A national metrology institute is tendering for piezo linear motor stages with built-in position measurement. They will trim mirrors and sample holders inside closed instruments. Screw drives there lose motion on reversal, and motors that need current to hold warm the optics. Each stage must push its load, hold it with the plug pulled, and report its position from a home mark. The load has its own slide, so it puts no side force on the motor.

The instruments are clean, dry and free of oil mist. Technicians must be able to correct wear with hand tools. All metalwork must be earthed, and the stage must discharge itself when unplugged. The institute's driver cabinets are already installed.

The maker is a small precision milling shop. It has no wire-erosion machine, and its smallest cutter for regular work is 1 mm.

| Need | Target or limit |
|---|---|
| Volume | 100 a year |
| Travel | 10 mm |
| Speed without load | 30 mm/s |
| Thrust along the axis | 30 N, about 3 kg lifted; speed may fall toward a stall |
| Holding, unplugged | 30 N |
| Smallest move | 1 µm |
| Duty | four full unloaded strokes a minute |
| Space, travel included, without cables | 70 x 42 x 30 mm |
| Mass without cables | 70 g |
| Temperature | 15 to 30 °C |
| Mounting | two M3 screws, 31 mm apart |
| Load connection | one M2 screw on the axis |
| Driver | up to three channels, -30 to 150 V, 2 A peak each; 5 V, 60 mA |
| Discharge | below 60 V within 5 s |
| Price | about 2,500 euros without driver |

The designer's answer:

**Walking instead of slipping**

Two cases size the drive: 30 N at a crawl, and 30 mm/s with nothing attached. The same 30 N must also hold with no supply.

The simplest piezo drive has one stack and one contact that sticks on the slow stroke and slips on the fast one. With 30 N pushing back, the load slides back at every slip, because that contact is all that holds it. I choose two clamps with an extender between them. One clamp always grips: one holds the load while the extender carries the other back, and that one then grips and draws the load forward.

At 2,000 steps a second, 30 mm/s needs a step of 15 µm. A stack 10 mm long gives 14.8 µm at 150 V, and the swing down to -30 V covers what the frame's springs take. A 7 mm stack would give about 10 µm and need 3,000 steps a second. I estimate that the moving part rings at about 2,500 Hz, so the longer stack wins.

The engine could travel between fixed rails. It would be the lighter half, but its 150 V leads would bend on every stroke. I fix the engine and let a cage of two rails and two end blocks slide over it. Engine 29.2, stroke 10, overtravel 0.4, spare room 0.5 and blocks 9.4 add up to a 49.5 mm cage. It sweeps 59.9 mm.

**Gripping with no power**

A stack that presses straight on the rail lets go when the plug is pulled. So each clamp is a flat steel ring with its stack lying across the bar. When the stack grows, it spreads the ring and the two crowns sink away from the rails. The blades run 4.05 mm sideways for 1.19 mm of height, so ideally each crown moves 1.7 times the stack's growth. I count on 18 µm from 13 µm. The pads are set to stand 3 µm clear at 150 V, which puts them 15 µm into the rails at 0 V.

The rails are the other half of that spring. Each is 11 x 2 mm and free over 40.1 mm. Built in at both ends, it has 192EI/L³ = 4.4 N/µm in the middle. No clamp reaches that far, so 42 N bows it by less than 10 µm. At 1.5 mm thick it would keep only 42 % of that stiffness.

Dry tungsten carbide on hardened steel has a friction of about 0.4 to 0.6, and I take the low end. One clamp grips two rails, so 30 N needs 37.5 N on each. I estimate 42 N at -30 V where the rails are softest, which gives 2 x 0.4 x 42 = 33.6 N. The unloaded start uses the same grip: 21 g moved 15 µm in 0.22 ms, half speeding up and half slowing down, takes 26 N.

The rails are stainless 420, laser-cut, drilled, hardened and ground, with the inner faces lapped. The end blocks are titanium. Aluminium blocks would open the 6.6 mm gap by about 1.3 µm more than the steel ring over 15 degrees, and the whole clearance is 3 µm. Steel blocks would add about 2 g to the moving part.

**Fifteen micrometres in one piece of steel**

Screwed joints between clamps and extender would eat into a 15 µm step, so the engine frame is one piece of stainless 420. Without wire erosion it must be milled soft and then hardened to 50 HRC. Its slots are therefore 1.2 mm wide with round ends, for the 1 mm cutter. Both rings and all threads are cut while the block is still solid.

The extender lies in a window between an anchor and a crosshead, which two notched side springs join. A set screw preloads it to 150 N, or 6 MPa on 5 x 5 mm. The springs have about 2 N/µm, so shrinking by 2.5 µm at -30 V costs only 5 N of that. A hard plate spreads the screw's point over the ceramic.

Legs 0.2 mm thick tie each ring to the middle. They are stiff along the bar and let the ring spread. At the far leg's wire hole the pair has 1.76 mm² left, so 30 N makes 17 MPa. The anchor hangs from its two feet on necks 0.5 mm thick, so that the engine follows the cage up and down. With 15 N on each, 3 mm out, a neck 2.2 mm deep sees about 110 MPa.

Current sets the ramps. Of each 0.5 ms cycle, 0.22 moves the cage, two changeovers take 0.08 each, and 0.12 carries the rear clamp back. The extender's 0.81 µF, a catalogue value, through 180 V in 0.12 ms is 1.2 A on average, or 1.9 A at the peak of a sine-shaped ramp. The driver gives 2 A. But catalogues usually measure capacitance at about a volt, and over the full swing a stack can take half as much charge again, which would make 2.9 A of the extender's 1.9 and 2.7 A of the clamps' 1.8. So the driver is set to a nearly even current for the extender's return and the changeovers: 1.5 x 0.81 µF x 180 V in 0.12 ms is 1.8 A, and 1.5 x 0.51 µF x 180 V in 0.08 ms is 1.7 A. With 0.01 ms to rise and as much to fall, both peak just under 2 A. The ramp that moves the cage keeps its even speeding up and slowing down, to spare the grip. It averages 1 A over its 0.22 ms and peaks at twice that, again just under 2 A.

**Guiding and reading the bar**

Crossed-roller slides would run better, but they are dear at this size and want grease, which would ruin the grip. The price decides for four phenolic rods bonded into the base, each with a rebate for one corner of the cage. Play is 0.02 mm a side. The upper pair stands 0.1 mm further out, so only the lower rail is guided sideways.

The base is milled from titanium, about 17 g. In steel it would weigh 29 g and bring the motor to 74 g. Aluminium would be lighter still, but over 15 degrees it would pull the engine's feet, screwed down 21.8 mm apart, about 4 µm against the steel. Titanium keeps that near 0.6 µm.

The encoder is a bought reflective head over a short glass scale. Beside the base it would stand over a mounting screw, so it sits on the roof of a milled aluminium housing and looks down through a window. A fence on the roof squares it to the bar. Scallops in the housing leave both M3 screws open from above.

**Putting it together**

The extender's screw goes in through the empty front ring, so the extender comes first, then the clamp stacks. The eight pads are bonded, then ground and lapped together with the rings drawn in. The engine's wires and the five drive leads are soldered to a small board behind the base and potted. The cage is screwed together round the engine, and the clamps are set.

With the guides bonded in, the bar slides in from behind. The feet are screwed down with both clamps shut, so the engine takes its place from the guided cage. A stop screw goes in from below, then the housing and the encoder. For wear, the rear clamp's screw is open at the side. The front one is reached through a hole in the base once the housing is off. One degree of turn moves a pad by nearly 1 µm, so whether technicians can set 3 µm by hand has still to be tried.

**Against the brief**

Travel is met: 10 mm between stops 0.2 mm beyond each end. Space is met at 59.9 x 37 x 25.8 mm, and mass at an estimated 62 g. Both screw connections are met, but the output face draws back 5.9 mm into the body, so the load needs a slim stem.

Speed is to be tested. The sum gives 30 mm/s, but the step rate lies near the cage's own frequency, so speed will vary along the stroke and the driver must trim it. Thrust is to be tested: 33.6 N leaves 12 %, and only at -30 V with oil-free rails. Near 30 N the step shrinks to about 9 µm and the speed to about 1 mm/s.

Holding is to be tested. Both clamps together should hold about 63 N at 0 V. If the plug is pulled in mid-step, one clamp holds alone for up to a second, with hardly more than 30 N.

The smallest move is to be tested with the encoder; 15 µm over 180 V makes 1 µm a 12 V change. Reading it is not shown: at 20 µm pitch, tracks A and B give 5 µm counts unless the head or the cabinet interpolates at least fivefold, which must be settled before the head is ordered. The head has an index output for the home mark, but the mark on the scale is still to be specified. Duty is to be tested: four strokes take 1.3 s a minute, or 2.2 %, and I allow 3 % for an estimated 9.5 W, or 14 W if the stacks take half as much charge again. Temperature is to be tested: I estimate a drift of 0.17 µm a degree, so 10 degrees from the setting use 1.7 of the 3 µm. The stacks' own heat comes on top, so the test must run at full duty in a room at 30 °C, and the engine must stay below 35 °C.

The driver's three channels and its 5 V supply, at 60 mA, are enough. The peak current is to be tested: with half as much charge again every ramp stays just under 2 A, but nothing is left over. The ramps must be tried on the first stacks at 2,000 steps a second, since a stack that takes still more would cost speed, and the ramps' steep ends may make the rear clamp ring. The three channels together then draw about 1 A on average, and I planned on supply rails of 0.7 A. The brief names only the peak, so the institute must say what its cabinets give on average, and the trial needs one of them. If it is less than the stacks draw, the step rate must fall, and speed with it, or the stacks must be smaller. Discharge is met with a 1 megohm bleeder on the board for each channel: even across half as much again as 0.81 µF it has a time constant of 1.2 s, so 150 V falls to 60 V in 1.1 s of the 5 s allowed. Earthing is to be tested: it runs through the board's screws, the bare housing and conductive glue under the pads. The scale carrier needs the same conductive glue, since plain glue would leave it no sure contact with its rail; the model doesn't specify that yet. The whole path from the carrier to the base must be measured on each stage.

Price is not costed: quotes for the stacks, the encoder and the milling must first be added up against the 2,500 euros. The plain guides, the bought encoder head and the laser-cut rails serve it.

The ends are open to dust, the guides carry no rated side load, and the blades see perhaps 940 MPa locally, so their fatigue life needs a long run.

design.py (build123d, millimetres) builds the pieces and their assembly, and ends with product, the parts list, where each made piece names the folder of its shop programs. Its other words: bodies: what moves as one, the first standing still; joins: how the copies of a body hold; joints: a tree, each at 0 in the pose drawn; cables: drawn only; order: each copy with the way it comes from, and how far; show: about six seconds of the product at work; stands: false if it is held, hung or bolted down; mounted: what a wall, door or bench holds; flexes: a piece that bends as the hinge; in_place: wound, tied or threaded where it sits; carries: the load of its use; yearly: how many are made in a year; spec: the ratings, loads, sizes and flows of such a product; drives: what moves each axis; tools: tool points with their payload. Part 1 of 2:

FILE: design.py
"""Piezo linear stepping motor, 30 N, 10 mm stroke, with optical encoder.

A cage of two rails slides through the base. Inside it stands a fixed engine: clamp, extender, clamp.
The clamps press on the rails at rest and let go under voltage; the extender moves the rear clamp by one step.
"""
import math

from build123d import *


# Ratings
STROKE = 10
STROKE_OUT = 1.4
THRUST = 30  # N, rated; the speed falls toward a stall as the load nears it
FRICTION = 0.4  # dry tungsten carbide on steel: the low end of 0.4 to 0.6; the rails are kept free of oil
PAD_FORCE = 42  # N on each rail at -30 V where the rails are softest, 73 where they are stiffest
STEP, STEP_RATE = 0.015, 2000  # without load; against 30 N a step is 0.009, and 3 kg is lifted at about 1 mm/s
STEP_TIME, SWITCH_TIME = 0.00022, 0.00008  # s: the ramp that moves the 21 g cage asks 26 N of the grip; one clamp takes over from the other
EXTENDER_BACK = -0.0025  # the extender at -30 V
CLAMP_SHUT, CLAMP_OPEN = -0.003, 0.013  # a clamp's stack at -30 and 150 V
EXTENDER_PRELOAD, CLAMP_PRELOAD = 150, 310  # N at 0 V; a shut clamp leaves its stack 80 N or more
PZT_BLOCKING = 42  # N a mm2 of stack at 150 V

# Threads: diameter, pitch. Screws have thread locker, the clamps' a weak one, so that they can be set again; the board's carry the earth and have spring washers.
M1_6 = (1.6, 0.35)
M2 = (2, 0.4)
M2_5 = (2.5, 0.45)
M3_FINE = (3, 0.25)
M1_6_CLEAR, M2_CLEAR = 1.8, 2.2
M1_6_HEAD, M2_HEAD = (3, 1.6), (3.8, 2)  # ISO 4762
LEAD_IN = 0.3
GLUE_T = 0.03

# Cage. Its two blocks are ground side by side, and the rails' inner faces are lapped, so that the gap is even within 0.002 along the pads' track.
AXIS_Z = 7.6
CAGE_X = -2.7  # output face
RAIL_L, RAIL_W, RAIL_T = 49.5, 11, 2
RAIL_GAP = 6.6
BLOCK_W = 10.9
FRONT_BLOCK_L, REAR_BLOCK_L = 4.4, 5
OUTPUT_TAP_L, OUTPUT_DRILL_L = 3, 3.6  # blind, so that no screw can reach the front clamp's stack
RAIL_SCREW_END, RAIL_SCREW_Y = 2.6, 2.8
RAIL_SCREW_HEAD, RAIL_SCREW_L, RAIL_SINK_D = 4.48, 5, 4.6
STOP_X, STOP_Y = 9.8, -3  # from the output face: a screw under the lower rail, whose head runs in a slot of the base
STOP_SLOT_W, OVERTRAVEL = 3.4, 0.2
SHORT_SCREW_L = 2  # at the stop and the board

# Base
BASE_L, BASE_W, BASE_H = 18.5, 24.9, 14.6
FLANGE_W, BASE_FLANGE_T = 37, 1.6
CHANNEL_W, FLOOR_T = 11.5, 2
MOUNT_X, MOUNT_Y, MOUNT_D = 9.5, 15.5, 3.4  # M3 clearance
HOUSING_SCREW_X = 16  # flanges and lugs give their screws only 1.4 of thread, which still outlasts the screw
GUIDE_BORE, GUIDE_GLUE_T, GUIDE_L = 3, 0.05, 17.5  # bonded with epoxy in reamed bores; until it has set, vacuum holds all four on the corners of one gauge bar, which sets the play
GUIDE_NOSE_D, GUIDE_NOSE_L, PUSH_HOLE_D = 2.6, 0.8, 1.5  # the hole vents the bore, and a worn guide is warmed and pushed out from behind
GUIDE_Y, GUIDE_Z = 6.3, 4.8  # from the axis
GUIDE_PLAY = 0.02  # a side; a shut clamp bows each rail out by 0.01 at most
UPPER_GUIDE_ROOM = 0.1  # the upper guides stand further out: only the lower rail is guided sideways, so the rails need not lie exactly in line
SEAT_X, SEAT_H = 17.8, 5.4  # notch for the engine's feet
SEAT_RELIEF = 0.3  # between the feet, so that the anchor and its necks hang clear of the base
GROOVE_X, GROOVE_Y, GROOVE_R = 10.3, 9.4, 1.3  # room for the front clamp's yoke
CORE_SCREW_Y, CORE_SCREW_L, CORE_TAP_L, CORE_DRILL_L = 10.9, 6, 3.1, 3.7
KEY_HOLE_D = 2.2  # way for the key to the front clamp's screw
LUG_END_X, LUG_Y, LUG_T, LUG_R, LUG_END_R = 25.8, 8.4, 1.5, 2.5, 1.8  # for the terminal board

# Flexure frame, from its seat. Such frames are wire-cut hard; slots of 1.2 with round ends, milled before hardening
PLATE_T, PLATE_W = 4.9, 11
ANCHOR_L, CROSSHEAD_L = 2.2, 1.4
WING_W, FOOT_Y, FOOT_L = 24.6, 9.6, 3.5
NECK_Y, NECK_T, NECK_R = 6.6, 0.5, 0.3  # stiff along the bar and soft up and down, so that the engine follows the cage and the guides bear a load across it
LEG_L, LEG_T = 2.1, 0.2  # thin, so that they let the ring spread and do not bend its stack
ROOT_R = 0.6
NOTCH_W, SPRING_T, NOTCHES = 1.2, 0.5, 7  # 2 N a micrometre together, 550 MPa at most
RIB_W, RIB_H, RIB_ANGLE = 8.8, LEG_L - NOTCH_W, 45  # between the legs: they stiffen anchor and crosshead, so that the engine rings well above the step rate
WINDOW_W = 5.2  # centres the extender
WINDOW_L = NOTCHES * (NOTCH_W + SPRING_T) - SPRING_T
PLATE_L = ANCHOR_L + WINDOW_L + CROSSHEAD_L
LEDGE_W, LEDGE_T, LEDGE_LAP = 2.4, 0.4, 0.4  # two ledges on which the extender's inactive ends lie
CLAMP_L, CLAMP_H, POST_T = 5, 6.4, 1.2
CLAMP_XS = (-LEG_L - CLAMP_L / 2, PLATE_L + LEG_L + CLAMP_L / 2)
RING_ROOT, BLADE_T, RING_R = 1.65, 0.36, 0.55  # the blades are the spring that preloads the clamp's stack
CROWN_W, CROWN_T, KEEL_W = 2.4, 1.1, 1.8
YOKE_H, YOKE_T, YOKE_CHAMFER = 5, 1.6, 0.8  # the ring's far end, round thrust plate and screw
STACK_SINK = 0.05  # the clamp's stack stops on the legs' roots
WIRE_WAY_D, GROMMET_L = 1, 0.8  # a hole in the middle of each far leg, where it does not bend
SCREW_SHIFT = 0.3  # the clamp's screw stands toward the legs, against their pull, so that the ring spreads evenly
EXTENDER = (10, 5, 5)  # stack: length, width, height
CLAMP_STACK = (10.5, CLAMP_L, 3)
TIP_T = 0.5  # a stack's inactive end
EXTENDER_PLATE_T, CLAMP_PLATE_T, PLATE_GAP = 1.2, 1, 0.2  # hard and ground, to spread the screws' greased points over the ceramic
EXTENDER_SCREW_L, CLAMP_SCREW_L = 3, 2
BEAD, BEAD_R = (1.4, 1.6, 0.55), 0.4  # silicone that ties the stacks' wires to the frame

# Pads: two carbide buttons to a crown, bonded in sockets whose walls take the thrust. They come 0.7 thick. With the rings drawn in to their open height, all are ground
# and lapped together, which takes out glue lines, the rings' splay and the frame's warp. Rings and pads are drawn as set, at 0 V
PAD_D, PAD_PITCH, SOCKET_D, SOCKET_H = 1.5, 2.2, 1.55, 0.45
PAD_TRAVEL = 0.018  # from 0 to 150 V
PAD_CLEAR = 0.003  # as set at 20 C; the other clamp lifts the rails by another 0.001 or more. Each degree shifts it by 0.00017, so the engine works between 10 and 35 C
PAD_Z = CLAMP_H / 2 - SOCKET_H + GLUE_T
PAD_T = RAIL_GAP / 2 + PAD_TRAVEL - PAD_CLEAR - PAD_Z

# Housing
HOUSING_L, HOUSING_W, HOUSING_H = 24, 27, 16.2
WALL_T, ROOF_T, HOUSING_FLANGE_T = 1, 2, 1.1
HOUSING_R = 1
FENCE_T, FENCE_H = 1, 3.3
DIMPLE_X, DIMPLE_H, DIMPLE_D, DIMPLE_L = 10, 2.7, 0.6, 0.2  # in the fence's outer face
SCALLOP_D, SPOTFACE_D = 6.5, 4.2
SIGHT_L, SIGHT_W, SIGHT_R = 9, 6.5, 2  # window under the encoder
WASHER_D, WASHER_T = 3.8, 0.5
ROOF_Z = BASE_FLANGE_T + HOUSING_H

# Encoder head (MicroE Mercury pattern) and scale
ENCODER_X = 12.4
ENCODER_L, ENCODER_W, ENCODER_H, ENCODER_R = 20.6, 12.7, 8, 1.6
ENCODER_DECK, ENCODER_BLEND = 5.2, 0.3
ENCODER_HOLE_X, ENCODER_HOLE_Y = 8.5, 4.45
RIVET_D, RIVET_H = 3.4, 0.3
HUMP_FOOT = [(-6.3, 0), (-5.8, 6.3), (0, 6.2), (4, 5.7), (7, 3.2), (10.2, 2.6)]
HUMP_WAIST = [(-6.1, 0), (-5.5, 5.9), (0, 5.5), (3.7, 4.2), (6.6, 2.5), (10.1, 2.2)]
HUMP_TOP = [(-5.9, 0), (-5.2, 5.5), (0, 4.8), (3.6, 3.4), (6.4, 1.9), (9.8, 1.6)]
LABEL_SEAT = [(-5.2, 0), (-4.6, 4.8), (0, 4.2), (3.8, 2.5), (5.8, 0)]
LABEL_SEAT_T = 0.1
ENCODER_CABLE_D, ENCODER_CABLE_Z = 3.6, 3.7
READ_GAP = 2.5
SCALE_L, SCALE_W, SCALE_T = 18, 6, 1.5
SCALE_X = 1.3  # the head reads it from 2.5 to 12.5
CARRIER_X, CARRIER_W, CARRIER_LIP, SCALE_PLAY = 2.3, 7.7, 0.7, 0.1
END_STOP_T, END_RELIEF = 1, 3  # the scale lies against a lip at the carrier's end
PEG_XS, PEG_Y, PEG_D, PEG_H, PEG_HOLE_D = (2.5, 15.5), -2.5, 1.5, 1, 1.55  # locate the carrier in the upper rail
CARRIER_L = SCALE_X + SCALE_L + END_STOP_T - CARRIER_X
RAIL_TOP_Z = AXIS_Z + RAIL_GAP / 2 + RAIL_T
CARRIER_T = ROOF_Z - READ_GAP - SCALE_T - RAIL_TOP_Z

# Terminal board, from the middle between its screws
BOARD_X, BOARD_SCREW_Y = 24, 10.4
BOARD_WASHER = (1.7, 4, 0.25)  # DIN 137 A, drawn pressed flat
BOARD_FRONT, BOARD_EAR_END, BOARD_END = -5.3, 1.9, 4.7
BOARD_EAR_W, BOARD_W, BOARD_T, BOARD_R = 24.6, 16.4, 0.4, 1.2
STACK_PAD_Y, STACK_PAD_HOLE = 7, 0.6
CLAMP_PAD_XS = (-2.3, 0, 1.2, 3.5)  # far side: front clamp, both returns, rear clamp; 1.25 between copper of different nets
EXTENDER_PAD_XS = CLAMP_PAD_XS[:2]  # near side: extender, return
LEAD_PAD_X, LEAD_PAD_L, LEAD_YS = 0.9, 2, (-3.6, -1.8, 0, 1.8, 3.6)  # earth, extender, return, front clamp, rear clamp
LEAD_D, SLEEVE_D, WIRE_D = 1.1, 1.15, 0.3
BLEEDER_SPOTS, BLEEDER_ROOM = ((-3.2, -3.6), (-3.2, 3.6), (2.4, 5.4)), (3, 1.6, 0.75)
POTTING_FRONT, POTTING_T = -5.1, 1.4
CAP_W, CAP_T = 2.4, 0.9  # epoxy over the joints on top

# Plugs, lying at the ends of the cables
DRIVE_PLUG = (7.8, 14.8, 4.1)
DRIVE_PLUG_PITCH = 2.5
DRIVE_PLUG_AT, DRIVE_PLUG_TURN = (61, -18), -50
ENCODER_PLUG = (11, 13, 7.6)
ENCODER_PLUG_FLANGE, ENCODER_PLUG_JACKS = (2.4, 19.8), 14.35  # Micro-D, 9 ways
ENCODER_PLUG_AT, ENCODER_PLUG_TURN = (76, -29), -90

UP = (Align.CENTER, Align.CENTER, Align.MIN)
DOWN = (Align.CENTER, Align.CENTER, Align.MAX)
ALONG = (Align.MIN, Align.CENTER, Align.MIN)
AHEAD = (Align.MIN, Align.CENTER, Align.CENTER)
SIDES = (-1, 1)

GUIDE_YS = {-1: GUIDE_Y, 1: GUIDE_Y + UPPER_GUIDE_ROOM}
GUIDE_SPOTS = [(side * GUIDE_YS[level], AXIS_Z + level * GUIDE_Z) for side in SIDES for level in SIDES]
MOUNT_SPOTS = [(MOUNT_X, side * MOUNT_Y) for side in SIDES]
HOUSING_SCREW_SPOTS = [(HOUSING_SCREW_X, side * MOUNT_Y) for side in SIDES]
BOARD_SCREW_SPOTS = [(BOARD_X, side * BOARD_SCREW_Y) for side in SIDES]
ENCODER_SCREW_SPOTS = [(ENCODER_X + side * ENCODER_HOLE_X, side * ENCODER_HOLE_Y) for side in SIDES]
RAIL_SCREW_SPOTS = [(x, side * RAIL_SCREW_Y) for x in (RAIL_SCREW_END, RAIL_L - RAIL_SCREW_END) for side in SIDES]
PEG_HOLE_SPOTS = [(CARRIER_X - CAGE_X + x, PEG_Y) for x in PEG_XS]
STACK_PAD_SPOTS = [*[(x, -STACK_PAD_Y) for x in EXTENDER_PAD_XS], *[(x, STACK_PAD_Y) for x in CLAMP_PAD_XS]]
CLAMP_SCREW_XS = (CLAMP_XS[0] + SCREW_SHIFT, CLAMP_XS[1] - SCREW_SHIFT)
STOP_SLOT_L = STROKE + 2 * OVERTRAVEL + M1_6_HEAD[0]
STOP_SLOT_X = CAGE_X + STOP_X - STROKE_OUT + STROKE / 2


def base_plan():
    """The base seen from above: flanges, and two lugs behind."""
    with BuildSketch() as plan:
        Rectangle(BASE_L, FLANGE_W, align=(Align.MIN, Align.CENTER))
        with Locations(*[(0, side * (BASE_W / 2 + LUG_Y) / 2) for side in SIDES]):
            Rectangle(LUG_END_X, BASE_W / 2 - LUG_Y, align=(Align.MIN, Align.CENTER))
        fillet([v for v in plan.vertices().group_by(Axis.X)[1] if abs(v.Y) < FLANGE_W / 2 - 1], LUG_R)
        fillet(plan.vertices().group_by(Axis.X)[-1], LUG_END_R)
    return plan.sketch


def stop_slot():
    with BuildSketch() as slot:
        with Locations((STOP_SLOT_X, STOP_Y)):
            SlotOverall(STOP_SLOT_L, STOP_SLOT_W)
    return slot.sketch


def yoke_groove():
    """The groove in the channel's far wall, seen from behind."""
    with BuildSketch() as groove:
        with Locations((0, AXIS_Z)):
            RectangleRounded(GROOVE_Y, SEAT_H, GROOVE_R, align=(Align.MIN, Align.CENTER))
    return groove.sketch


def seat_relief():
    """The recess between the feet's two seats, seen from behind."""
    with BuildSketch() as relief:
        with Locations((0, AXIS_Z)):
            RectangleRounded(2 * GROOVE_Y, SEAT_H, GROOVE_R)
    return relief.sketch


def make_base():
    with BuildPart() as base:
        extrude(base_plan(), LUG_T)
        Box(BASE_L, FLANGE_W, BASE_FLANGE_T, align=ALONG)
        Box(BASE_L, BASE_W, BASE_H, align=ALONG)
        chamfer(base.edges().filter_by(Axis.X).group_by(Axis.Z)[-1], LEAD_IN)
        with Locations((0, 0, FLOOR_T)):
            Box(BASE_L, CHANNEL_W, BASE_H, align=ALONG, mode=Mode.SUBTRACT)
        with Locations((SEAT_X, 0, AXIS_Z)):
            Box(BASE_L, BASE_W, SEAT_H, align=AHEAD, mode=Mode.SUBTRACT)
        mouth = base.edges().filter_by(Axis.Y).filter_by_position(Axis.X, BASE_L, BASE_L + 0.1)
        chamfer(mouth.filter_by_position(Axis.Z, AXIS_Z - SEAT_H / 2, AXIS_Z + SEAT_H / 2), LEAD_IN)
        extrude(Plane.YZ.offset(GROOVE_X) * yoke_groove(), BASE_L, dir=(1, 0, 0), mode=Mode.SUBTRACT)
        extrude(Plane.YZ.offset(SEAT_X - SEAT_RELIEF) * seat_relief(), BASE_L, dir=(1, 0, 0), mode=Mode.SUBTRACT)
        with Locations(Plane.YZ):
            with Locations(*GUIDE_SPOTS):
                Cylinder(GUIDE_BORE / 2, GUIDE_L, align=UP, mode=Mode.SUBTRACT)
                Cylinder(PUSH_HOLE_D / 2, BASE_L, align=UP, mode=Mode.SUBTRACT)
                Cone(GUIDE_BORE / 2 + LEAD_IN, GUIDE_BORE / 2, LEAD_IN, align=UP, mode=Mode.SUBTRACT)
        with Locations(Plane.YZ.offset(SEAT_X)):
            with Locations(*[(side * CORE_SCREW_Y, AXIS_Z) for side in SIDES]):
                Hole(M1_6[0] / 2, CORE_TAP_L)
                Hole((M1_6[0] - M1_6[1]) / 2, CORE_DRILL_L)
        with Locations(Plane.XZ):
            with Locations((SEAT_X + CLAMP_SCREW_XS[0], AXIS_Z)):
                Cylinder(KEY_HOLE_D / 2, BASE_W, align=DOWN, mode=Mode.SUBTRACT)
        for spots, d in ((MOUNT_SPOTS, MOUNT_D), (HOUSING_SCREW_SPOTS, M2[0]), (BOARD_SCREW_SPOTS, M1_6[0])):
            with Locations(*spots):
                Cylinder(d / 2, FLOOR_T, align=UP, mode=Mode.SUBTRACT)
        extrude(stop_slot(), FLOOR_T, mode=Mode.SUBTRACT)
    return base.part


GUIDE_D = GUIDE_BORE - 2 * GUIDE_GLUE_T
REBATE_Y = RAIL_W / 2 + GUIDE_PLAY - GUIDE_Y
REBATE_Z = RAIL_GAP / 2 + RAIL_T + GUIDE_PLAY - GUIDE_Z


def make_guide():
    """A rod along x with a rebate for one corner of the cage; both ends taper, so that it serves in any bore."""
    end, r, nose = GUIDE_L / 2, GUIDE_D / 2, GUIDE_NOSE_D / 2
    with BuildPart() as guide:
        with BuildSketch():
            Polygon((-end, 0), (end, 0), (end, nose), (end - GUIDE_NOSE_L, r), (GUIDE_NOSE_L - end, r), (-end, nose), align=None)
        revolve(axis=Axis.X)
        with Locations((0, REBATE_Y, REBATE_Z)):
            Box(GUIDE_L, GUIDE_D, GUIDE_D, align=(Align.CENTER, Align.MAX, Align.MAX), mode=Mode.SUBTRACT)
    return guide.part


# Across a clamp, from the near side: post, stack, thrust plate, yoke
CLAMP_STACK_START = POST_T - RAIL_W / 2
CLAMP_STACK_END = CLAMP_STACK_START + CLAMP_STACK[0]
YOKE_START = CLAMP_STACK_END + CLAMP_PLATE_T + PLATE_GAP
YOKE_END = YOKE_START + YOKE_T
RING_W = CLAMP_STACK[0]
ENGINE_Y = CLAMP_STACK_START + RING_W / 2  # the line of the extender and the pads
RING_DEPTH = CLAMP_L + STACK_SINK
FRAME_ENDS = (CLAMP_XS[0] - CLAMP_L / 2, CLAMP_XS[1] + CLAMP_L / 2)
PAD_XS = [x + side * PAD_PITCH / 2 for x in CLAMP_XS for side in SIDES]
LEG_XS = (-LEG_L / 2, PLATE_L + LEG_L / 2)
LEDGE_Z = -EXTENDER[2] / 2


def notch_spots(first):
    """Where the side springs' notches lie: from the inside (first = 0) or from the outside (1)."""
    return [ANCHOR_L + NOTCH_W / 2 + k * (NOTCH_W + SPRING_T) for k in range(first, NOTCHES, 2)]


def frame_outline(notched=True):
    """The flexure frame seen from above: clamps, legs, wings and side springs."""
    wing = [(ANCHOR_L, NECK_Y + ROOT_R), (FOOT_L, FOOT_Y), (FOOT_L, WING_W / 2), (0, WING_W / 2)]
    with BuildSketch() as outline:
        with Locations((PLATE_L / 2, ENGINE_Y)):
            Rectangle(PLATE_L + 2 * LEG_L, PLATE_W)
        with Locations(*[(x, -RAIL_W / 2) for x in CLAMP_XS]):
            Rectangle(CLAMP_L, RAIL_W / 2 + YOKE_END, align=(Align.CENTER, Align.MIN))
        Polygon(*wing, *[(x, -y) for x, y in wing[::-1]], align=None)
        fillet([v for v in outline.vertices() if abs(abs(v.Y - ENGINE_Y) - PLATE_W / 2) < 0.01], ROOT_R)
        if notched:
            with Locations(*[(x, ENGINE_Y + side * PLATE_W / 2) for x in notch_spots(1) for side in SIDES]):
                SlotOverall(PLATE_W - WINDOW_W - 2 * SPRING_T, NOTCH_W, rotation=90, mode=Mode.SUBTRACT)
    return outline.sketch


def frame_windows():
    """The extender's window with the springs' inner notches, and the room between each pair of legs, round its rib."""
    with BuildSketch() as windows:
        with Locations((ANCHOR_L + WINDOW_L / 2, ENGINE_Y)):
            Rectangle(WINDOW_L, WINDOW_W)
        with Locations(*[(x, ENGINE_Y) for x in notch_spots(0)]):
            SlotOverall(PLATE_W - 2 * SPRING_T, NOTCH_W, rotation=90)
        with Locations(*[(x, ENGINE_Y) for x in LEG_XS]):
            RectangleRounded(LEG_L, PLATE_W - 2 * LEG_T, ROOT_R)
        with Locations(Location((0, ENGINE_Y), 90), Location((PLATE_L, ENGINE_Y), -90)):
            Trapezoid(RIB_W, RIB_H, RIB_ANGLE, align=(Align.CENTER, Align.MIN), mode=Mode.SUBTRACT)
        roots = [v for v in windows.vertices() if min(abs(v.X), abs(v.X - PLATE_L)) < 0.01]
        fillet([v for v in roots if abs(abs(v.Y - ENGINE_Y) - RIB_W / 2) < 0.01], ROOT_R)
    return windows.sketch


def frame_ledges():
    """Two tongues under anchor and crosshead, which reach into the window."""
    with BuildSketch() as ledges:
        with Locations((ANCHOR_L / 2, ENGINE_Y)):
            Rectangle(ANCHOR_L / 2 + PLATE_GAP + EXTENDER_PLATE_T + LEDGE_LAP, LEDGE_W, align=(Align.MIN, Align.CENTER))
        with Locations((PLATE_L - CROSSHEAD_L / 2, ENGINE_Y)):
            Rectangle(CROSSHEAD_L / 2 + LEDGE_LAP, LEDGE_W, align=(Align.MAX, Align.CENTER))
    return ledges.sketch


def ring_window():
    """The inside of a clamp's ring, across the bar, from the pads' line."""
    blade = [(KEEL_W / 2, CLAMP_H / 2 - CROWN_T), (CROWN_W / 2, CLAMP_H / 2 - BLADE_T), (RING_W / 2, RING_ROOT)]
    top = [(YOKE_START - ENGINE_Y, RING_ROOT), *blade[::-1], *[(-y, z) for y, z in blade]]
    with BuildSketch() as window:
        Polygon(*top, *[(y, -z) for y, z in top[::-1]], align=None)
        ends = window.vertices().group_by(Axis.X)
        fillet([*ends[0], *ends[-1], *window.vertices().group_by(Axis.Y)[0], *window.vertices().group_by(Axis.Y)[-1]], RING_R)
    return window.sketch


def ring_reliefs():
    """What lies outside the four blades and the yoke, from the pads' line."""
    end, top = YOKE_END - ENGINE_Y, YOKE_H / 2
    with BuildSketch() as reliefs:
        Polygon((CROWN_W / 2, CLAMP_H / 2), (RING_W / 2, RING_ROOT + BLADE_T), (RING_W / 2, CLAMP_H), (CROWN_W / 2, CLAMP_H), align=None)
        fillet(reliefs.vertices().sort_by(Axis.Y)[0], RING_R)
        mirror(about=Plane.YZ)
        Polygon((RING_W / 2 - RING_R, top), (end - YOKE_CHAMFER, top), (end + YOKE_CHAMFER, top - 2 * YOKE_CHAMFER), (end + YOKE_CHAMFER, CLAMP_H), (RING_W / 2 - RING_R, CLAMP_H), align=None)
        mirror(about=Plane.XZ)
    return reliefs.sketch


def make_flexure_frame():
    with BuildPart() as frame:
        extrude(frame_outline(), CLAMP_H / 2, both=True)
        with Locations(*[(PLATE_L / 2, 0, level * PLATE_T) for level in SIDES]):
            Box(PLATE_L + 2 * LEG_L, WING_W, PLATE_T, mode=Mode.SUBTRACT)
        extrude(Plane.XY.offset(LEDGE_Z - LEDGE_T) * frame_ledges(), 2 * LEDGE_T)
        extrude(Plane.XY.offset(LEDGE_Z) * frame_windows(), CLAMP_H, mode=Mode.SUBTRACT)
        with BuildSketch(Plane.YZ.offset(-ROOT_R)):
            with Locations(*[(side * (NECK_Y + FOOT_Y) / 2, level * (NECK_T + PLATE_T) / 2) for side in SIDES for level in SIDES]):
                RectangleRounded(FOOT_Y - NECK_Y, PLATE_T, NECK_R)
        extrude(amount=ROOT_R + FOOT_L, mode=Mode.SUBTRACT)
        for x, way in zip(FRAME_ENDS, (1, -1)):
            for sketch in (ring_window(), ring_reliefs()):
                extrude(Plane.YZ.offset(x) * Pos(ENGINE_Y) * sketch, RING_DEPTH, dir=(way, 0, 0), mode=Mode.SUBTRACT)
        with Locations(*[(x, ENGINE_Y, level * CLAMP_H / 2) for x in PAD_XS for level in SIDES]):
            Cylinder(SOCKET_D / 2, 2 * SOCKET_H, mode=Mode.SUBTRACT)
        with BuildSketch(Plane.YZ.offset(-RIB_H)):
            with Locations((ENGINE_Y, 0)):
                Circle(M2_5[0] / 2)
            with Locations(*[(side * CORE_SCREW_Y, 0) for side in SIDES]):
                Circle(M1_6_CLEAR / 2)
        extrude(amount=RIB_H + FOOT_L, mode=Mode.SUBTRACT)
        with BuildSketch(Plane.XZ.offset(-YOKE_END)):
            with Locations(*[(x, 0) for x in CLAMP_SCREW_XS]):
                Circle(M3_FINE[0] / 2)
        extrude(amount=YOKE_T + RING_R, mode=Mode.SUBTRACT)
        with BuildSketch(Plane.XZ.offset(-YOKE_END)):
            with Locations(*[(x, 0) for x in LEG_XS]):
                Circle(WIRE_WAY_D / 2)
        extrude(amount=YOKE_END - ENGINE_Y - RIB_W / 2, mode=Mode.SUBTRACT)
    return frame.part


def slab(length, width, height):
    with BuildPart() as part:
        Box(length, width, height, align=UP)
    return part.part


def make_friction_pad():
    with BuildPart() as pad:
        Cylinder(PAD_D / 2, PAD_T, align=UP)
    return pad.part


def make_extender_plate():
    return slab(*EXTENDER[1:], EXTENDER_PLATE_T)


def make_clamp_plate():
    return slab(*CLAMP_STACK[1:], CLAMP_PLATE_T)


def extender_piece(length):
    """Its long edges are chamfered, and lead it into the window."""
    with BuildPart() as stack:
        Box(*EXTENDER[1:], length, align=UP)
        chamfer(stack.edges().filter_by(Axis.Z), LEAD_IN)
    return stack.part


def make_extender_stack():
    return extender_piece(EXTENDER[0] - TIP_T)


def make_extender_tip():
    return extender_piece(TIP_T)


def make_clamp_stack():
    """Its foot is chamfered, and centres between the ring's corners."""
    with BuildPart() as stack:
        Box(*CLAMP_STACK[1:], CLAMP_STACK[0] - TIP_T, align=UP)
        chamfer(stack.edges().filter_by(Axis.X).group_by(Axis.Z)[0], LEAD_IN)
    return stack.part


def make_clamp_tip():
    return slab(*CLAMP_STACK[1:], TIP_T)


def make_wire_bead():
    """Laid over one or two wires that run along x."""
    length, width, height = BEAD
    with BuildPart() as bead:
        with BuildSketch(Plane.YZ) as section:
            Rectangle(width, height, align=(Align.CENTER, Align.MIN))
            fillet(section.vertices().group_by(Axis.Y)[-1], BEAD_R)
            RectangleRounded(2 * WIRE_D, 2 * WIRE_D, WIRE_D / 2, mode=Mode.SUBTRACT)
        extrude(amount=length / 2, both=True)
    return bead.part


def make_grommet():
    """Silicone that fills a leg's hole round two wires."""
    with BuildPart() as grommet:
        with BuildSketch():
            Circle(WIRE_WAY_D / 2)
            SlotOverall(2 * WIRE_D, WIRE_D, rotation=90, mode=Mode.SUBTRACT)
        extrude(amount=GROMMET_L / 2, both=True)
    return grommet.part


def rail(spots, d):
    """A rail lies on its inner face, from the output end along x; its small holes lie beside the pads' track."""
    with BuildPart() as part:
        Box(RAIL_L, RAIL_W, RAIL_T, align=ALONG)
        chamfer(part.edges().filter_by(Axis.Z), LEAD_IN)
        with Locations(*[(x, y, RAIL_T) for x, y in RAIL_SCREW_SPOTS]):
            CounterSinkHole(M2_CLEAR / 2, RAIL_SINK_D / 2, counter_sink_angle=90)
        with Locations(*spots):
            Hole(d / 2)
    return part.part


def make_upper_rail():
    return rail(PEG_HOLE_SPOTS, PEG_HOLE_D)


def make_lower_rail():
    return rail([(STOP_X, -STOP_Y)], M1_6[0])


def end_block(length, output):
    """A block that spaces the rails, from the cage's end along x; the front one has the M2 output thread."""
    with BuildPart() as block:
        Box(length, BLOCK_W, RAIL_GAP, align=AHEAD)
        with Locations(*[(RAIL_SCREW_END, side * RAIL_SCREW_Y) for side in SIDES]):
            Hole(M2[0] / 2)
        if output:
            with Locations(Plane.ZY):
                Hole(M2[0] / 2, OUTPUT_TAP_L)
                Hole((M2[0] - M2[1]) / 2, OUTPUT_DRILL_L)
    return block.part


def make_front_block():
    return end_block(FRONT_BLOCK_L, output=True)


def make_rear_block():
    return end_block(REAR_BLOCK_L, output=False)


def make_scale_carrier():
    bed = CARRIER_L - END_STOP_T
    with BuildPart() as carrier:
        Box(CARRIER_L, CARRIER_W, CARRIER_T + CARRIER_LIP, align=ALONG)
        with Locations((0, 0, CARRIER_T)):
            Box(bed, SCALE_W + SCALE_PLAY, CARRIER_LIP, align=ALONG, mode=Mode.SUBTRACT)
        with Locations((bed - END_RELIEF, 0, CARRIER_T)):
            Box(END_RELIEF, CARRIER_W, CARRIER_LIP, align=ALONG, mode=Mode.SUBTRACT)
        lips = carrier.edges().filter_by(Axis.X).group_by(Axis.Z)[-1]
        chamfer(lips.filter_by(lambda edge: abs(edge.center().Y) < SCALE_W / 2 + SCALE_PLAY), LEAD_IN)
        with Locations(*[(x, PEG_Y) for x in PEG_XS]):
            Cylinder(PEG_D / 2, PEG_H, align=DOWN)
        chamfer(carrier.edges().group_by(Axis.Z)[0], LEAD_IN)
    return carrier.part


def make_scale():
    with BuildPart() as glass:
        Box(SCALE_L, SCALE_W, SCALE_T, align=ALONG)
    return glass.part


def make_housing():
    """A hat over the base. The scallops for the mounting screws break through its walls and flanges."""
    foot = (Align.CENTER, Align.MIN)
    with BuildPart() as housing:
        with BuildSketch(Plane.YZ):
            with BuildSketch(mode=Mode.PRIVATE) as hat:
                Rectangle(HOUSING_W, HOUSING_H, align=foot)
                Rectangle(FLANGE_W, HOUSING_FLANGE_T, align=foot)
                fillet([v for v in hat.vertices().group_by(Axis.Y)[1] if abs(v.X) < FLANGE_W / 2 - 1], HOUSING_R)
                Rectangle(HOUSING_W - 2 * WALL_T, HOUSING_H - ROOF_T, align=foot, mode=Mode.SUBTRACT)
                fillet(hat.vertices().group_by(Axis.Y)[-2], HOUSING_R)
                chamfer([v for v in hat.vertices().group_by(Axis.Y)[0] if abs(v.X) < HOUSING_W / 2], LEAD_IN)
                with Locations((-(ENCODER_W + FENCE_T) / 2, HOUSING_H)):
                    Rectangle(FENCE_T, FENCE_H, align=foot)
            add(hat.sketch)
        extrude(amount=HOUSING_L)
        with Locations(*MOUNT_SPOTS):
            Hole(SCALLOP_D / 2)
        with Locations(*[(x, y, HOUSING_FLANGE_T) for x, y in HOUSING_SCREW_SPOTS]):
            Cylinder(SPOTFACE_D / 2, HOUSING_H, align=UP, mode=Mode.SUBTRACT)
            Hole(M2_CLEAR / 2)
        with BuildSketch(Plane.XY.offset(HOUSING_H)):
            with Locations((ENCODER_X, 0)):
                RectangleRounded(SIGHT_L, SIGHT_W, SIGHT_R)
            with Locations(*ENCODER_SCREW_SPOTS):
                Circle(M2[0] / 2)
        extrude(amount=-ROOF_T, mode=Mode.SUBTRACT)
        with Locations(Plane.XZ.offset(ENCODER_W / 2 + FENCE_T)):
            with Locations((DIMPLE_X, HOUSING_H + DIMPLE_H)):
                Hole(DIMPLE_D / 2, DIMPLE_L)
    return housing.part


def shield(points):
    """A symmetric outline with a bowed front, from its points on one side."""
    nose, corner, *flank = points
    far = [(x, -y) for x, y in (corner, *flank)]
    with BuildSketch() as sketch:
        with BuildLine():
            ThreePointArc(far[0], nose, corner)
            if flank[-1][1]:
                Spline(corner, *flank)
                Line(flank[-1], far[-1])
                Spline(*far[::-1])
            else:
                Spline(corner, *flank, *far[-2::-1])
        make_face()
    return sketch.sketch


def make_encoder_head():
    corners = [(a * ENCODER_HOLE_X, b * ENCODER_HOLE_Y, ENCODER_DECK) for a in SIDES for b in SIDES]
    levels = ((HUMP_FOOT, ENCODER_DECK), (HUMP_WAIST, (ENCODER_DECK + ENCODER_H) / 2), (HUMP_TOP, ENCODER_H))
    with BuildPart() as head:
        with BuildSketch():
            RectangleRounded(ENCODER_L, ENCODER_W, ENCODER_R)
        extrude(amount=ENCODER_DECK)
        fillet(head.edges().group_by(Axis.Z)[-1], ENCODER_BLEND)
        extrude(Plane.XY.offset(ENCODER_DECK) * shield(HUMP_FOOT), 2 * ENCODER_BLEND, dir=(0, 0, -1))
        hump = loft([Plane.XY.offset(z) * shield(points) for points, z in levels], mode=Mode.PRIVATE)
        add(hump)
        fillet(head.faces().sort_by(Axis.Z)[-1].edges(), ENCODER_BLEND)
        with Locations(*corners):
            Cylinder(SPOTFACE_D / 2, ENCODER_H, align=UP, mode=Mode.SUBTRACT)
        with Locations(corners[0], corners[3]):
            Hole(M2_CLEAR / 2)
        with Locations(corners[1], corners[2]):
            Cone(RIVET_D / 2, RIVET_D / 2 - RIVET_H, RIVET_H, align=UP)
        extrude(Plane.XY.offset(ENCODER_H) * shield(LABEL_SEAT), LABEL_SEAT_T, dir=(0, 0, -1), mode=Mode.SUBTRACT)
        with BuildSketch():
            RectangleRounded(SIGHT_L - 1, SIGHT_W - 1, SIGHT_R)  # the optics' window
        extrude(amount=LEAD_IN, mode=Mode.SUBTRACT)
    return head.part


def board_outline():
    with BuildSketch() as outline:
        with Locations((BOARD_FRONT, 0)):
            Rectangle(BOARD_EAR_END - BOARD_FRONT, BOARD_EAR_W, align=(Align.MIN, Align.CENTER))
            Rectangle(BOARD_END - BOARD_FRONT, BOARD_W, align=(Align.MIN, Align.CENTER))
        fillet(outline.vertices(), BOARD_R)
    return outline.sketch


def make_terminal_board():
    with BuildPart() as board:
        extrude(board_outline(), BOARD_T)
        with Locations(*[(0, side * BOARD_SCREW_Y) for side in SIDES]):
            Hole(M1_6_CLEAR / 2)
        with Locations(*STACK_PAD_SPOTS):
            Hole(STACK_PAD_HOLE / 2)
    return board.part


def make_potting():
    """Epoxy cast under the board, from lug to lug, round the leads, the bleeders and the stacks' terminals: it takes the leads' pull and stiffens the board."""
    with BuildPart() as potting:
        with BuildSketch() as plan:
            with Locations((POTTING_FRONT, 0)):
                Rectangle(BOARD_END - POTTING_FRONT, BOARD_W, align=(Align.MIN, Align.CENTER))
            fillet(plan.vertices().group_by(Axis.X)[0], LUG_R)
            fillet(plan.vertices().group_by(Axis.X)[-1], BOARD_R)
        extrude(amount=-POTTING_T)
        with BuildSketch(Plane.YZ.offset(LEAD_PAD_X - LEAD_PAD_L / 2)):
            with Locations(*[(y, 0) for y in LEAD_YS]):
                SlotOverall(2 * LEAD_D, LEAD_D, rotation=90)
        extrude(amount=BOARD_END + LEAD_PAD_L, mode=Mode.SUBTRACT)
        with Locations(*BLEEDER_SPOTS):
            Box(*BLEEDER_ROOM, align=DOWN, mode=Mode.SUBTRACT)
    return potting.part


def terminal_cap(xs):
    """Epoxy over a row of the stacks' terminals on top of the board, round their wires."""
    with BuildPart() as cap:
        with BuildSketch():
            with Locations(((xs[0] + xs[-1]) / 2, 0)):
                SlotCenterToCenter(xs[-1] - xs[0], CAP_W)
        extrude(amount=CAP_T)
        fillet(cap.edges().group_by(Axis.Z)[-1], BEAD_R)
        with Locations(*[(x, 0) for x in xs]):
            Hole(WIRE_D / 2)
    return cap.part


def make_near_cap():
    return terminal_cap(EXTENDER_PAD_XS)


def make_far_cap():
    return terminal_cap(CLAMP_PAD_XS)


PLUG_PIN_YS = [(k - 2) * DRIVE_PLUG_PITCH for k in range(len(LEAD_YS))]


def make_drive_plug():
    """JST XH, five ways, with two keying ribs; the leads enter at x = 0."""
    length, width, height = DRIVE_PLUG
    with BuildPart() as plug:
        Box(length, width - 1.6, height, align=ALONG)
        Box(1, width, height, align=ALONG)
        with Locations(*[(0, y, height) for y in PLUG_PIN_YS[::4]]):
            Box(length - 1, 0.9, 0.8, align=ALONG)
        with Locations(*[(length, y, height / 2) for y in PLUG_PIN_YS]):
            Box(length, 1, 1, mode=Mode.SUBTRACT)
    return plug.part


def make_encoder_plug():
    """Micro-D, nine ways, with its backshell; the cable enters at x = 0."""
    length, width, height = ENCODER_PLUG
    with BuildPart() as plug:
        Box(length, width, height, align=ALONG)
        chamfer(plug.edges().filter_by(Axis.Z).group_by(Axis.X)[0], 3)
        with Locations((length, 0)):
            Box(*ENCODER_PLUG_FLANGE, height, align=ALONG)
        with BuildSketch(Plane.YZ.offset(length + ENCODER_PLUG_FLANGE[0])) as shell:
            with Locations((0, height / 2)):
                Trapezoid(8.5, 4.7, 80)
            fillet(shell.vertices(), 1.2)
            with Locations(*[(side * ENCODER_PLUG_JACKS / 2, height / 2) for side in SIDES]):
                Circle(1.1)
        extrude(amount=4.6)
    return plug.part


def screw(d, length, head=(0, 0), key=1.5, socket=1.1):
    """A socket screw; without a head, a set screw."""
    head_d, head_h = head
    with BuildPart() as part:
        Cylinder(d / 2, length, align=DOWN)
        chamfer(part.edges().sort_by(Axis.Z)[0], 0.12 * d)
        if head_d:
            Cylinder(head_d / 2, head_h, align=UP)
            chamfer(part.edges().sort_by(Axis.Z)[-1], 0.08 * d)
        with BuildSketch(Plane.XY.offset(head_h)):
            RegularPolygon(key / 2, 6, major_radius=False)
        extrude(amount=-socket, mode=Mode.SUBTRACT)
    return part.part


def make_housing_screw():
    return screw(M2[0], 3, M2_HEAD)


def make_encoder_screw():
    return screw(M2[0], 8, M2_HEAD)


def make_core_screw():
    return screw(M1_6[0], CORE_SCREW_L, M1_6_HEAD, socket=0.9)


def make_board_screw():
    return screw(M1_6[0], SHORT_SCREW_L, M1_6_HEAD, socket=0.9)


def make_stop_screw():
    return screw(M1_6[0], SHORT_SCREW_L, M1_6_HEAD, socket=0.9)


def make_extender_screw():
    return screw(M2_5[0], EXTENDER_SCREW_L, key=1.3, socket=1.2)


def make_clamp_screw():
    return screw(M3_FINE[0], CLAMP_SCREW_L)


def make_rail_screw():
    with BuildPart() as part:
        Cylinder(M2[0] / 2, RAIL_SCREW_L, align=DOWN)
        chamfer(part.edges().sort_by(Axis.Z)[0], 0.12 * M2[0])
        Cone(M2[0] / 2, RAIL_SCREW_HEAD / 2, (RAIL_SCREW_HEAD - M2[0]) / 2, align=DOWN)
        with BuildSketch():
            RegularPolygon(1.3 / 2, 6, major_radius=False)
        extrude(amount=-0.75, mode=Mode.SUBTRACT)
    return part.part


def washer(bore, outside, thickness):
    with BuildPart() as part:
        Cylinder(outside / 2, thickness, align=UP)
        Hole(bore / 2)
    return part.part


def make_washer():
    return washer(M2_CLEAR, WASHER_D, WASHER_T)


def make_board_washer():
    return washer(*BOARD_WASHER)

# Places
STACK_XS = (SEAT_X + CLAMP_XS[0] + STACK_SINK, SEAT_X + CLAMP_XS[1] - STACK_SINK)
EXTENDER_END = SEAT_X + ANCHOR_L + WINDOW_L
EXTENDER_START = EXTENDER_END - EXTENDER[0]
RAIL_UNDER_Z = 2 * AXIS_Z - RAIL_TOP_Z
HEAD_UNDER = (RAIL_SINK_D - RAIL_SCREW_HEAD) / 2
FLANGE_Z = BASE_FLANGE_T + HOUSING_FLANGE_T
BOARD_Z = LUG_T + BOARD_T
AFT, FORE, FAR, OVER, ABOUT = (0, 90, 0), (0, -90, 0), (-90, 0, 0), (180, 0, 0), (0, 0, 180)  # turn a piece's z that way, or the piece about it
GUIDE_TURNS = {(1, 1): (0, 0, 0), (-1, 1): ABOUT, (1, -1): (0, 180, 0), (-1, -1): OVER}
FAR_SIDE_Y = ENGINE_Y + PLATE_W / 2
FRONT_BEAD = (SEAT_X + ANCHOR_L - BEAD[0] / 2, NECK_Y, AXIS_Z - PLATE_T / 2 + BEAD[1] / 2)  # under the far neck
REAR_BEAD = (EXTENDER_END - BEAD[0] / 2, FAR_SIDE_Y, AXIS_Z)  # beside the crosshead
EXTENDER_BEADS = {level: (SEAT_X + ANCHOR_L / 2, BEAD[0] - RAIL_W / 2, AXIS_Z + level * PLATE_T / 2) for level in SIDES}  # under and on the anchor

if __name__ == "__main__":
    guide, pad, rail_screw, bead = make_guide(), make_friction_pad(), make_rail_screw(), make_wire_bead()
    assembly = Compound(children=[
        Location() * make_base(),  # Base-1
        *[Location((GUIDE_L / 2, side * GUIDE_YS[level], AXIS_Z + level * GUIDE_Z), turn) * guide for (side, level), turn in GUIDE_TURNS.items()],  # Guide
        Location((SEAT_X, 0, AXIS_Z)) * make_flexure_frame(),  # Flexure frame-1
        *[Location((SEAT_X + FOOT_L, side * CORE_SCREW_Y, AXIS_Z), AFT) * make_core_screw() for side in SIDES],  # Core screw
        Location((EXTENDER_START, ENGINE_Y, AXIS_Z), AFT) * make_extender_stack(),  # Extender stack-1
        Location((EXTENDER_END - TIP_T, ENGINE_Y, AXIS_Z), AFT) * make_extender_tip(),  # Extender tip-1
        Location((EXTENDER_START - EXTENDER_PLATE_T, ENGINE_Y, AXIS_Z), AFT) * make_extender_plate(),  # Extender plate-1
        Location((EXTENDER_START - EXTENDER_PLATE_T - EXTENDER_SCREW_L, ENGINE_Y, AXIS_Z), FORE) * make_extender_screw(),  # Extender screw-1
        *[Location((x, CLAMP_STACK_START, AXIS_Z), FAR) * make_clamp_stack() for x in STACK_XS],  # Clamp stack
        *[Location((x, CLAMP_STACK_END - TIP_T, AXIS_Z), FAR) * make_clamp_tip() for x in STACK_XS],  # Clamp tip
        *[Location((x, CLAMP_STACK_END, AXIS_Z), FAR) * make_clamp_plate() for x in STACK_XS],  # Clamp plate
        *[Location((SEAT_X + x, CLAMP_STACK_END + CLAMP_PLATE_T + CLAMP_SCREW_L, AXIS_Z), FAR) * make_clamp_screw() for x in CLAMP_SCREW_XS],  # Clamp screw
        *[Location((SEAT_X + x, ENGINE_Y, AXIS_Z + PAD_Z)) * pad for x in PAD_XS],  # Friction pad
        *[Location((SEAT_X + x, ENGINE_Y, AXIS_Z - PAD_Z), OVER) * pad for x in PAD_XS],  # Friction pad
        *[Location(at, FAR) * bead for at in (FRONT_BEAD, REAR_BEAD)],  # Wire bead
        *[Location(at, (90 - 90 * level, 0, 90)) * bead for level, at in EXTENDER_BEADS.items()],  # Wire bead
        *[Location((SEAT_X + x, FAR_SIDE_Y - LEG_T / 2, AXIS_Z), FAR) * make_grommet() for x in LEG_XS],  # Grommet
        Location((CAGE_X, 0, AXIS_Z - RAIL_GAP / 2), OVER) * make_lower_rail(),  # Lower rail-1
        Location((CAGE_X, 0, AXIS_Z + RAIL_GAP / 2)) * make_upper_rail(),  # Upper rail-1
        Location((CAGE_X, 0, AXIS_Z)) * make_front_block(),  # Front block-1
        Location((CAGE_X + RAIL_L, 0, AXIS_Z), ABOUT) * make_rear_block(),  # Rear block-1
        *[Location((CAGE_X + x, y, RAIL_UNDER_Z + HEAD_UNDER), OVER) * rail_screw for x, y in RAIL_SCREW_SPOTS],  # Rail screw
        *[Location((CAGE_X + x, y, RAIL_TOP_Z - HEAD_UNDER)) * rail_screw for x, y in RAIL_SCREW_SPOTS],  # Rail screw
        Location((CAGE_X + STOP_X, STOP_Y, RAIL_UNDER_Z), OVER) * make_stop_screw(),  # Stop screw-1
        Location((CARRIER_X, 0, RAIL_TOP_Z)) * make_scale_carrier(),  # Scale carrier-1
        Location((SCALE_X, 0, RAIL_TOP_Z + CARRIER_T)) * make_scale(),  # Scale-1
        Location((0, 0, BASE_FLANGE_T)) * make_housing(),  # Housing-1
        *[Location((x, y, FLANGE_Z)) * make_washer() for x, y in HOUSING_SCREW_SPOTS],  # Washer
        *[Location((x, y, FLANGE_Z + WASHER_T)) * make_housing_screw() for x, y in HOUSING_SCREW_SPOTS],  # Housing screw
        Location((ENCODER_X, 0, ROOF_Z)) * make_encoder_head(),  # Encoder head-1
        *[Location((x, y, ROOF_Z + ENCODER_DECK)) * make_encoder_screw() for x, y in ENCODER_SCREW_SPOTS],  # Encoder screw
        Location((BOARD_X, 0, LUG_T)) * make_terminal_board(),  # Terminal board-1
        *[Location((x, y, BOARD_Z)) * make_board_washer() for x, y in BOARD_SCREW_SPOTS],  # Board washer
        *[Location((x, y, BOARD_Z + BOARD_WASHER[2])) * make_board_screw() for x, y in BOARD_SCREW_SPOTS],  # Board screw
        Location((BOARD_X, 0, LUG_T)) * make_potting(),  # Potting-1
        Location((BOARD_X, -STACK_PAD_Y, BOARD_Z)) * make_near_cap(),  # Near cap-1
        Location((BOARD_X, STACK_PAD_Y, BOARD_Z)) * make_far_cap(),  # Far cap-1
        Location(DRIVE_PLUG_AT, DRIVE_PLUG_TURN) * make_drive_plug(),  # Drive plug-1
        Location(ENCODER_PLUG_AT, ENCODER_PLUG_TURN) * make_encoder_plug(),  # Encoder plug-1
    ])


def copies(name, first, last):
    return [f"{name}-{k}" for k in range(first, last + 1)]


def male(thread, start, end):
    return {"male": True, "d": thread[0], "pitch": thread[1], "from": [0, 0, -start], "to": [0, 0, -end]}


def cable(d, finish, *way):
    return {"d": d, "finish": finish, "through": [["frame", list(at), list(heading)] for at, heading in way]}


def beside(at, turn, y, z):
    """A cable's point and heading, y to the left of a place that is turned so."""
    c, s = math.cos(math.radians(turn)), math.sin(math.radians(turn))
    return (at[0] - y * s, at[1] + y * c, z), (c, s, 0)


def to_pad(x, side):
    """The end of a stack's wire, down through a cap into a hole of the board."""
    return [((BOARD_X + x, side * STACK_PAD_Y, z), (0, 0, -1)) for z in (BOARD_Z + CAP_T + WIRE_D, BOARD_Z)]


def clamp_wire(end, level, pad_x):
    """From a clamp's stack out through the far leg, clear of the rails, and under a bead to the board."""
    way, (x, y, z) = 1 - 2 * end, (FRONT_BEAD, REAR_BEAD)[end]
    leg, r = SEAT_X + LEG_XS[end], WIRE_D / 2
    return [
        ((STACK_XS[end] + way * (CLAMP_L / 2 + r), FAR_SIDE_Y - 3 + level / 2, AXIS_Z + level), (0, 1, 0)),
        *[((leg, FAR_SIDE_Y + (side * GROMMET_L - LEG_T) / 2, AXIS_Z + level * r), (0, 1, 0)) for side in SIDES],
        ((leg + way * LEG_L / 2, FAR_SIDE_Y + 1.3, (AXIS_Z + 2 * z) / 3 + level * r), (way, 0, (z - AXIS_Z) / 3)),
        *[((x + way * side * BEAD[0] / 2, y + r, z + level * r), (way, 0, 0)) for side in SIDES],
        *to_pad(pad_x, 1)]


def extender_wire(level, pad_x):
    """From the extender's upper or lower face, under a bead on the anchor, and round the near neck to the board."""
    (x, y, z), r = EXTENDER_BEADS[level], WIRE_D / 2
    z += level * r
    return [
        ((EXTENDER_START + 1.5, ENGINE_Y - 2, AXIS_Z + level * (EXTENDER[2] / 2 + r)), (-1, 0, 0)),
        *[((x, y - side * BEAD[0] / 2, z), (0, -1, 0)) for side in SIDES],
        ((x + 1.5, (level - 1) * WIRE_D - STACK_PAD_Y, z), (1, 0, -0.2)),
        *to_pad(pad_x, -1)]


RED, BLACK = "#c4161c plastic", "black plastic"
STACK_WIRES = [
    cable(WIRE_D, RED, *clamp_wire(0, -1, CLAMP_PAD_XS[0])), cable(WIRE_D, BLACK, *clamp_wire(0, 1, CLAMP_PAD_XS[1])),
    cable(WIRE_D, RED, *clamp_wire(1, -1, CLAMP_PAD_XS[3])), cable(WIRE_D, BLACK, *clamp_wire(1, 1, CLAMP_PAD_XS[2])),
    cable(WIRE_D, RED, *extender_wire(1, EXTENDER_PAD_XS[0])), cable(WIRE_D, BLACK, *extender_wire(-1, EXTENDER_PAD_XS[1])),  # the return lies next to the ledges
]
LEAD_Z, FLOOR_Z = LUG_T - LEAD_D / 2, LEAD_D / 2
LEAD_PITCH = 1.2
RIBBON = [((35, 0), -5), ((47.5, -6), -36), ((52.8, -10.4), -42)]  # where the leads lie side by side, and their heading
LEAD_WAYS = [[beside(at, turn, (k - 2) * LEAD_PITCH, FLOOR_Z) for at, turn in RIBBON] for k in range(len(LEAD_YS))]
DRIVE_LEADS = [
    cable(LEAD_D, RED, ((BOARD_X + LEAD_PAD_X, y, LEAD_Z), (1, 0, 0)), ((BOARD_X + BOARD_END + 1, y, LEAD_Z), (1, 0, 0)), *way, beside(DRIVE_PLUG_AT, DRIVE_PLUG_TURN, pin, DRIVE_PLUG[2] / 2))
    for y, way, pin in zip(LEAD_YS, LEAD_WAYS, PLUG_PIN_YS)
]
EARTH_SLEEVE = cable(SLEEVE_D, "green and yellow plastic", *[((BOARD_X + x, LEAD_YS[0], LEAD_Z), (1, 0, 0)) for x in (LEAD_PAD_X, BOARD_END + 1)])
ENCODER_CABLE = cable(
    ENCODER_CABLE_D, "black rubber", ((ENCODER_X + ENCODER_L / 2, 0, ROOF_Z + ENCODER_CABLE_Z), (1, 0, -0.05)), ((36.3, -0.5, 20.1), (1, -0.08, -0.15)),
    ((56.5, -3.2, 14.6), (1, -0.25, -0.33)), ((72, -14, 7.2), (0.65, -1, -0.45)), beside(ENCODER_PLUG_AT, ENCODER_PLUG_TURN, 0, ENCODER_PLUG[2] / 2))

TITANIUM, DARK = "titanium grade 2", "#77736b titanium"
EXTENDER_NAME = "multilayer piezo stack actuator, cut to order 5 x 5 x 10, -30 to 150 V, 14.8 um and 1050 N at 150 V, 0.81 uF"
CLAMP_NAME = "multilayer piezo stack actuator, cut to order 3 x 5 x 10.5, -30 to 150 V, 15.7 um and 630 N at 150 V, 0.51 uF"
EPOXY = {"bought": "epoxy potting compound", "material": "epoxy", "finish": "black plastic"}
SILICONE = {"bought": "silicone adhesive, neutral cure", "material": "silicone", "finish": "white plastic", "grams": 0.001}
PZT = {"material": "ceramic", "finish": "#a89b74 ceramic"}
STEEL = {"finish": "stainless steel"}

product = {
    "name": "Piezo linear motor stage, 30 N, 10 mm, with encoder",
    "yearly": 100,
    "pieces": {
        "Base": {"folder": "base", "material": TITANIUM, "finish": DARK},
        "Guide": {"folder": "guide", "material": "phenolic laminate", "finish": "#a89a8c plastic"},
        "Flexure frame": {"folder": "flexure_frame", "material": "stainless steel 420", "finish": "#8a8074 steel"},
        "Extender plate": {"folder": "extender_plate", "material": "stainless steel 420", **STEEL},
        "Clamp plate": {"folder": "clamp_plate", "material": "stainless steel 420", **STEEL},
        "Upper rail": {"folder": "upper_rail", "material": "stainless steel 420", **STEEL},
        "Lower rail": {"folder": "lower_rail", "material": "stainless steel 420", **STEEL},
        "Front block": {"folder": "front_block", "material": TITANIUM, "finish": DARK},
        "Rear block": {"folder": "rear_block", "material": TITANIUM, "finish": DARK},
        "Scale carrier": {"folder": "scale_carrier", "material": TITANIUM, "finish": DARK},
        "Housing": {"folder": "housing", "material": "aluminium 6061-T6", "finish": "aluminium"},
        "Terminal board": {"folder": "terminal_board", "material": "FR4", "finish": "green plastic"},
        "Extender stack": {"bought": EXTENDER_NAME, "grams": 1.85, **PZT},
        "Extender tip": {"bought": EXTENDER_NAME, "grams": 0.1, **PZT},
        "Clamp stack": {"bought": CLAMP_NAME, "grams": 1.17, **PZT},
        "Clamp tip": {"bought": CLAMP_NAME, "grams": 0.06, **PZT},
        "Friction pad": {"bought": "tungsten carbide wear button, 1.5 x 0.7, grade K10", "material": "tungsten carbide", "finish": "#55565a steel", "grams": 0.014},
        "Encoder head": {"bought": "reflective optical encoder head, 20 um pitch, 5 V 60 mA", "material": "zinc", "finish": "#858b87 zinc", "grams": 5},
        "Scale": {"bought": "encoder scale, chrome on glass, 18 x 6 x 1.5, 20 um pitch", "material": "glass", "finish": "chrome", "grams": 0.4},
        "Extender screw": {"bought": "ISO4026 M2.5x3", **STEEL},
        "Clamp screw": {"bought": "flat-point socket set screw, fine thread M3 x 0.25 x 2, stainless A2", "material": "stainless steel 304", **STEEL,
                        "threads": [male(M3_FINE, 0, CLAMP_SCREW_L)]},
        "Core screw": {"bought": "ISO4762 M1.6x6", **STEEL},
        "Stop screw": {"bought": "ISO4762 M1.6x2", **STEEL},
        "Housing screw": {"bought": "ISO4762 M2x3", **STEEL},
        "Encoder screw": {"bought": "ISO4762 M2x8", **STEEL},
        "Board screw": {"bought": "ISO4762 M1.6x2", **STEEL},
        "Rail screw": {"bought": "ISO10642 M2x5", **STEEL},
        "Washer": {"bought": "narrow washer 2.2 x 3.8 x 0.5, stainless A2", "material": "stainless steel 304", **STEEL},
        "Board washer": {"bought": "curved spring washer DIN 137 A M1.6, stainless", "material": "stainless spring steel 301", **STEEL},
        "Potting": {**EPOXY, "grams": 0.25},
        "Near cap": {**EPOXY, "grams": 0.01},
        "Far cap": {**EPOXY, "grams": 0.02},
        "Wire bead": SILICONE,
        "Grommet": SILICONE,
        "Drive plug": {"bought": "keyed plug JST XH, 5 ways, 250 V 3 A", "material": "PA6", "finish": "white plastic", "grams": 0.6},
        "Encoder plug": {"bought": "Micro-D plug, 9 ways, with backshell", "material": "aluminium", "finish": "nickel", "grams": 3},
    },
    # The extender's tip is glued to the frame's crosshead and carries the whole rear clamp, and each clamp's stack spreads its ring.
    "bodies": {
        "frame": ["Base-1"],
        "cage": ["Lower rail-1", "Upper rail-1", "Front block-1", "Rear block-1", *copies("Rail screw", 1, 8), "Stop screw-1", "Scale carrier-1", "Scale-1"],
        "extender tip": ["Extender tip-1"],
        "front clamp tip": ["Clamp tip-1", "Clamp plate-1"],
        "rear clamp tip": ["Clamp tip-2", "Clamp plate-2"],
    },
    "joins": [
        *[[name, "Base-1", "glue"] for name in copies("Guide", 1, 4)],
        *[[name, "Flexure frame-1", "glue"] for name in copies("Friction pad", 1, 8)],  # silver-filled epoxy, so that the pads earth the cage
        *[[name, "Flexure frame-1", "glue"] for name in (*copies("Wire bead", 1, 4), *copies("Grommet", 1, 2))],
        ["Extender plate-1", "Extender stack-1", "glue"],
        *[[f"Clamp plate-{k}", f"Clamp tip-{k}", "glue"] for k in (1, 2)],
        *[[name, "Flexure frame-1", "glue"] for name in copies("Clamp stack", 1, 2)],
        ["Scale carrier-1", "Upper rail-1", "glue"],
        ["Scale-1", "Scale carrier-1", "glue"],  # on silicone, with one spot of epoxy, so that the rail's bowing does not strain it
        *[[name, "Terminal board-1", "glue"] for name in ("Potting-1", "Near cap-1", "Far cap-1")],
    ],
    "joints": [
        {"name": "stroke", "type": "slide", "on": "frame", "moves": "cage", "at": [BASE_L / 2, 0, AXIS_Z], "axis": [-1, 0, 0], "range": [STROKE_OUT - STROKE, STROKE_OUT]},
        {"name": "extender", "type": "slide", "on": "frame", "moves": "extender tip", "at": [EXTENDER_END, ENGINE_Y, AXIS_Z], "axis": [1, 0, 0], "range": [EXTENDER_BACK, EXTENDER_BACK + STEP], "flexes": "Flexure frame-1"},
        *[{"name": f"{end} clamp", "type": "slide", "on": "frame", "moves": f"{end} clamp tip", "at": [x, CLAMP_STACK_END, AXIS_Z], "axis": [0, 1, 0], "range": [CLAMP_SHUT, CLAMP_OPEN], "flexes": "Flexure frame-1"}
          for end, x in zip(("front", "rear"), STACK_XS)],
    ],
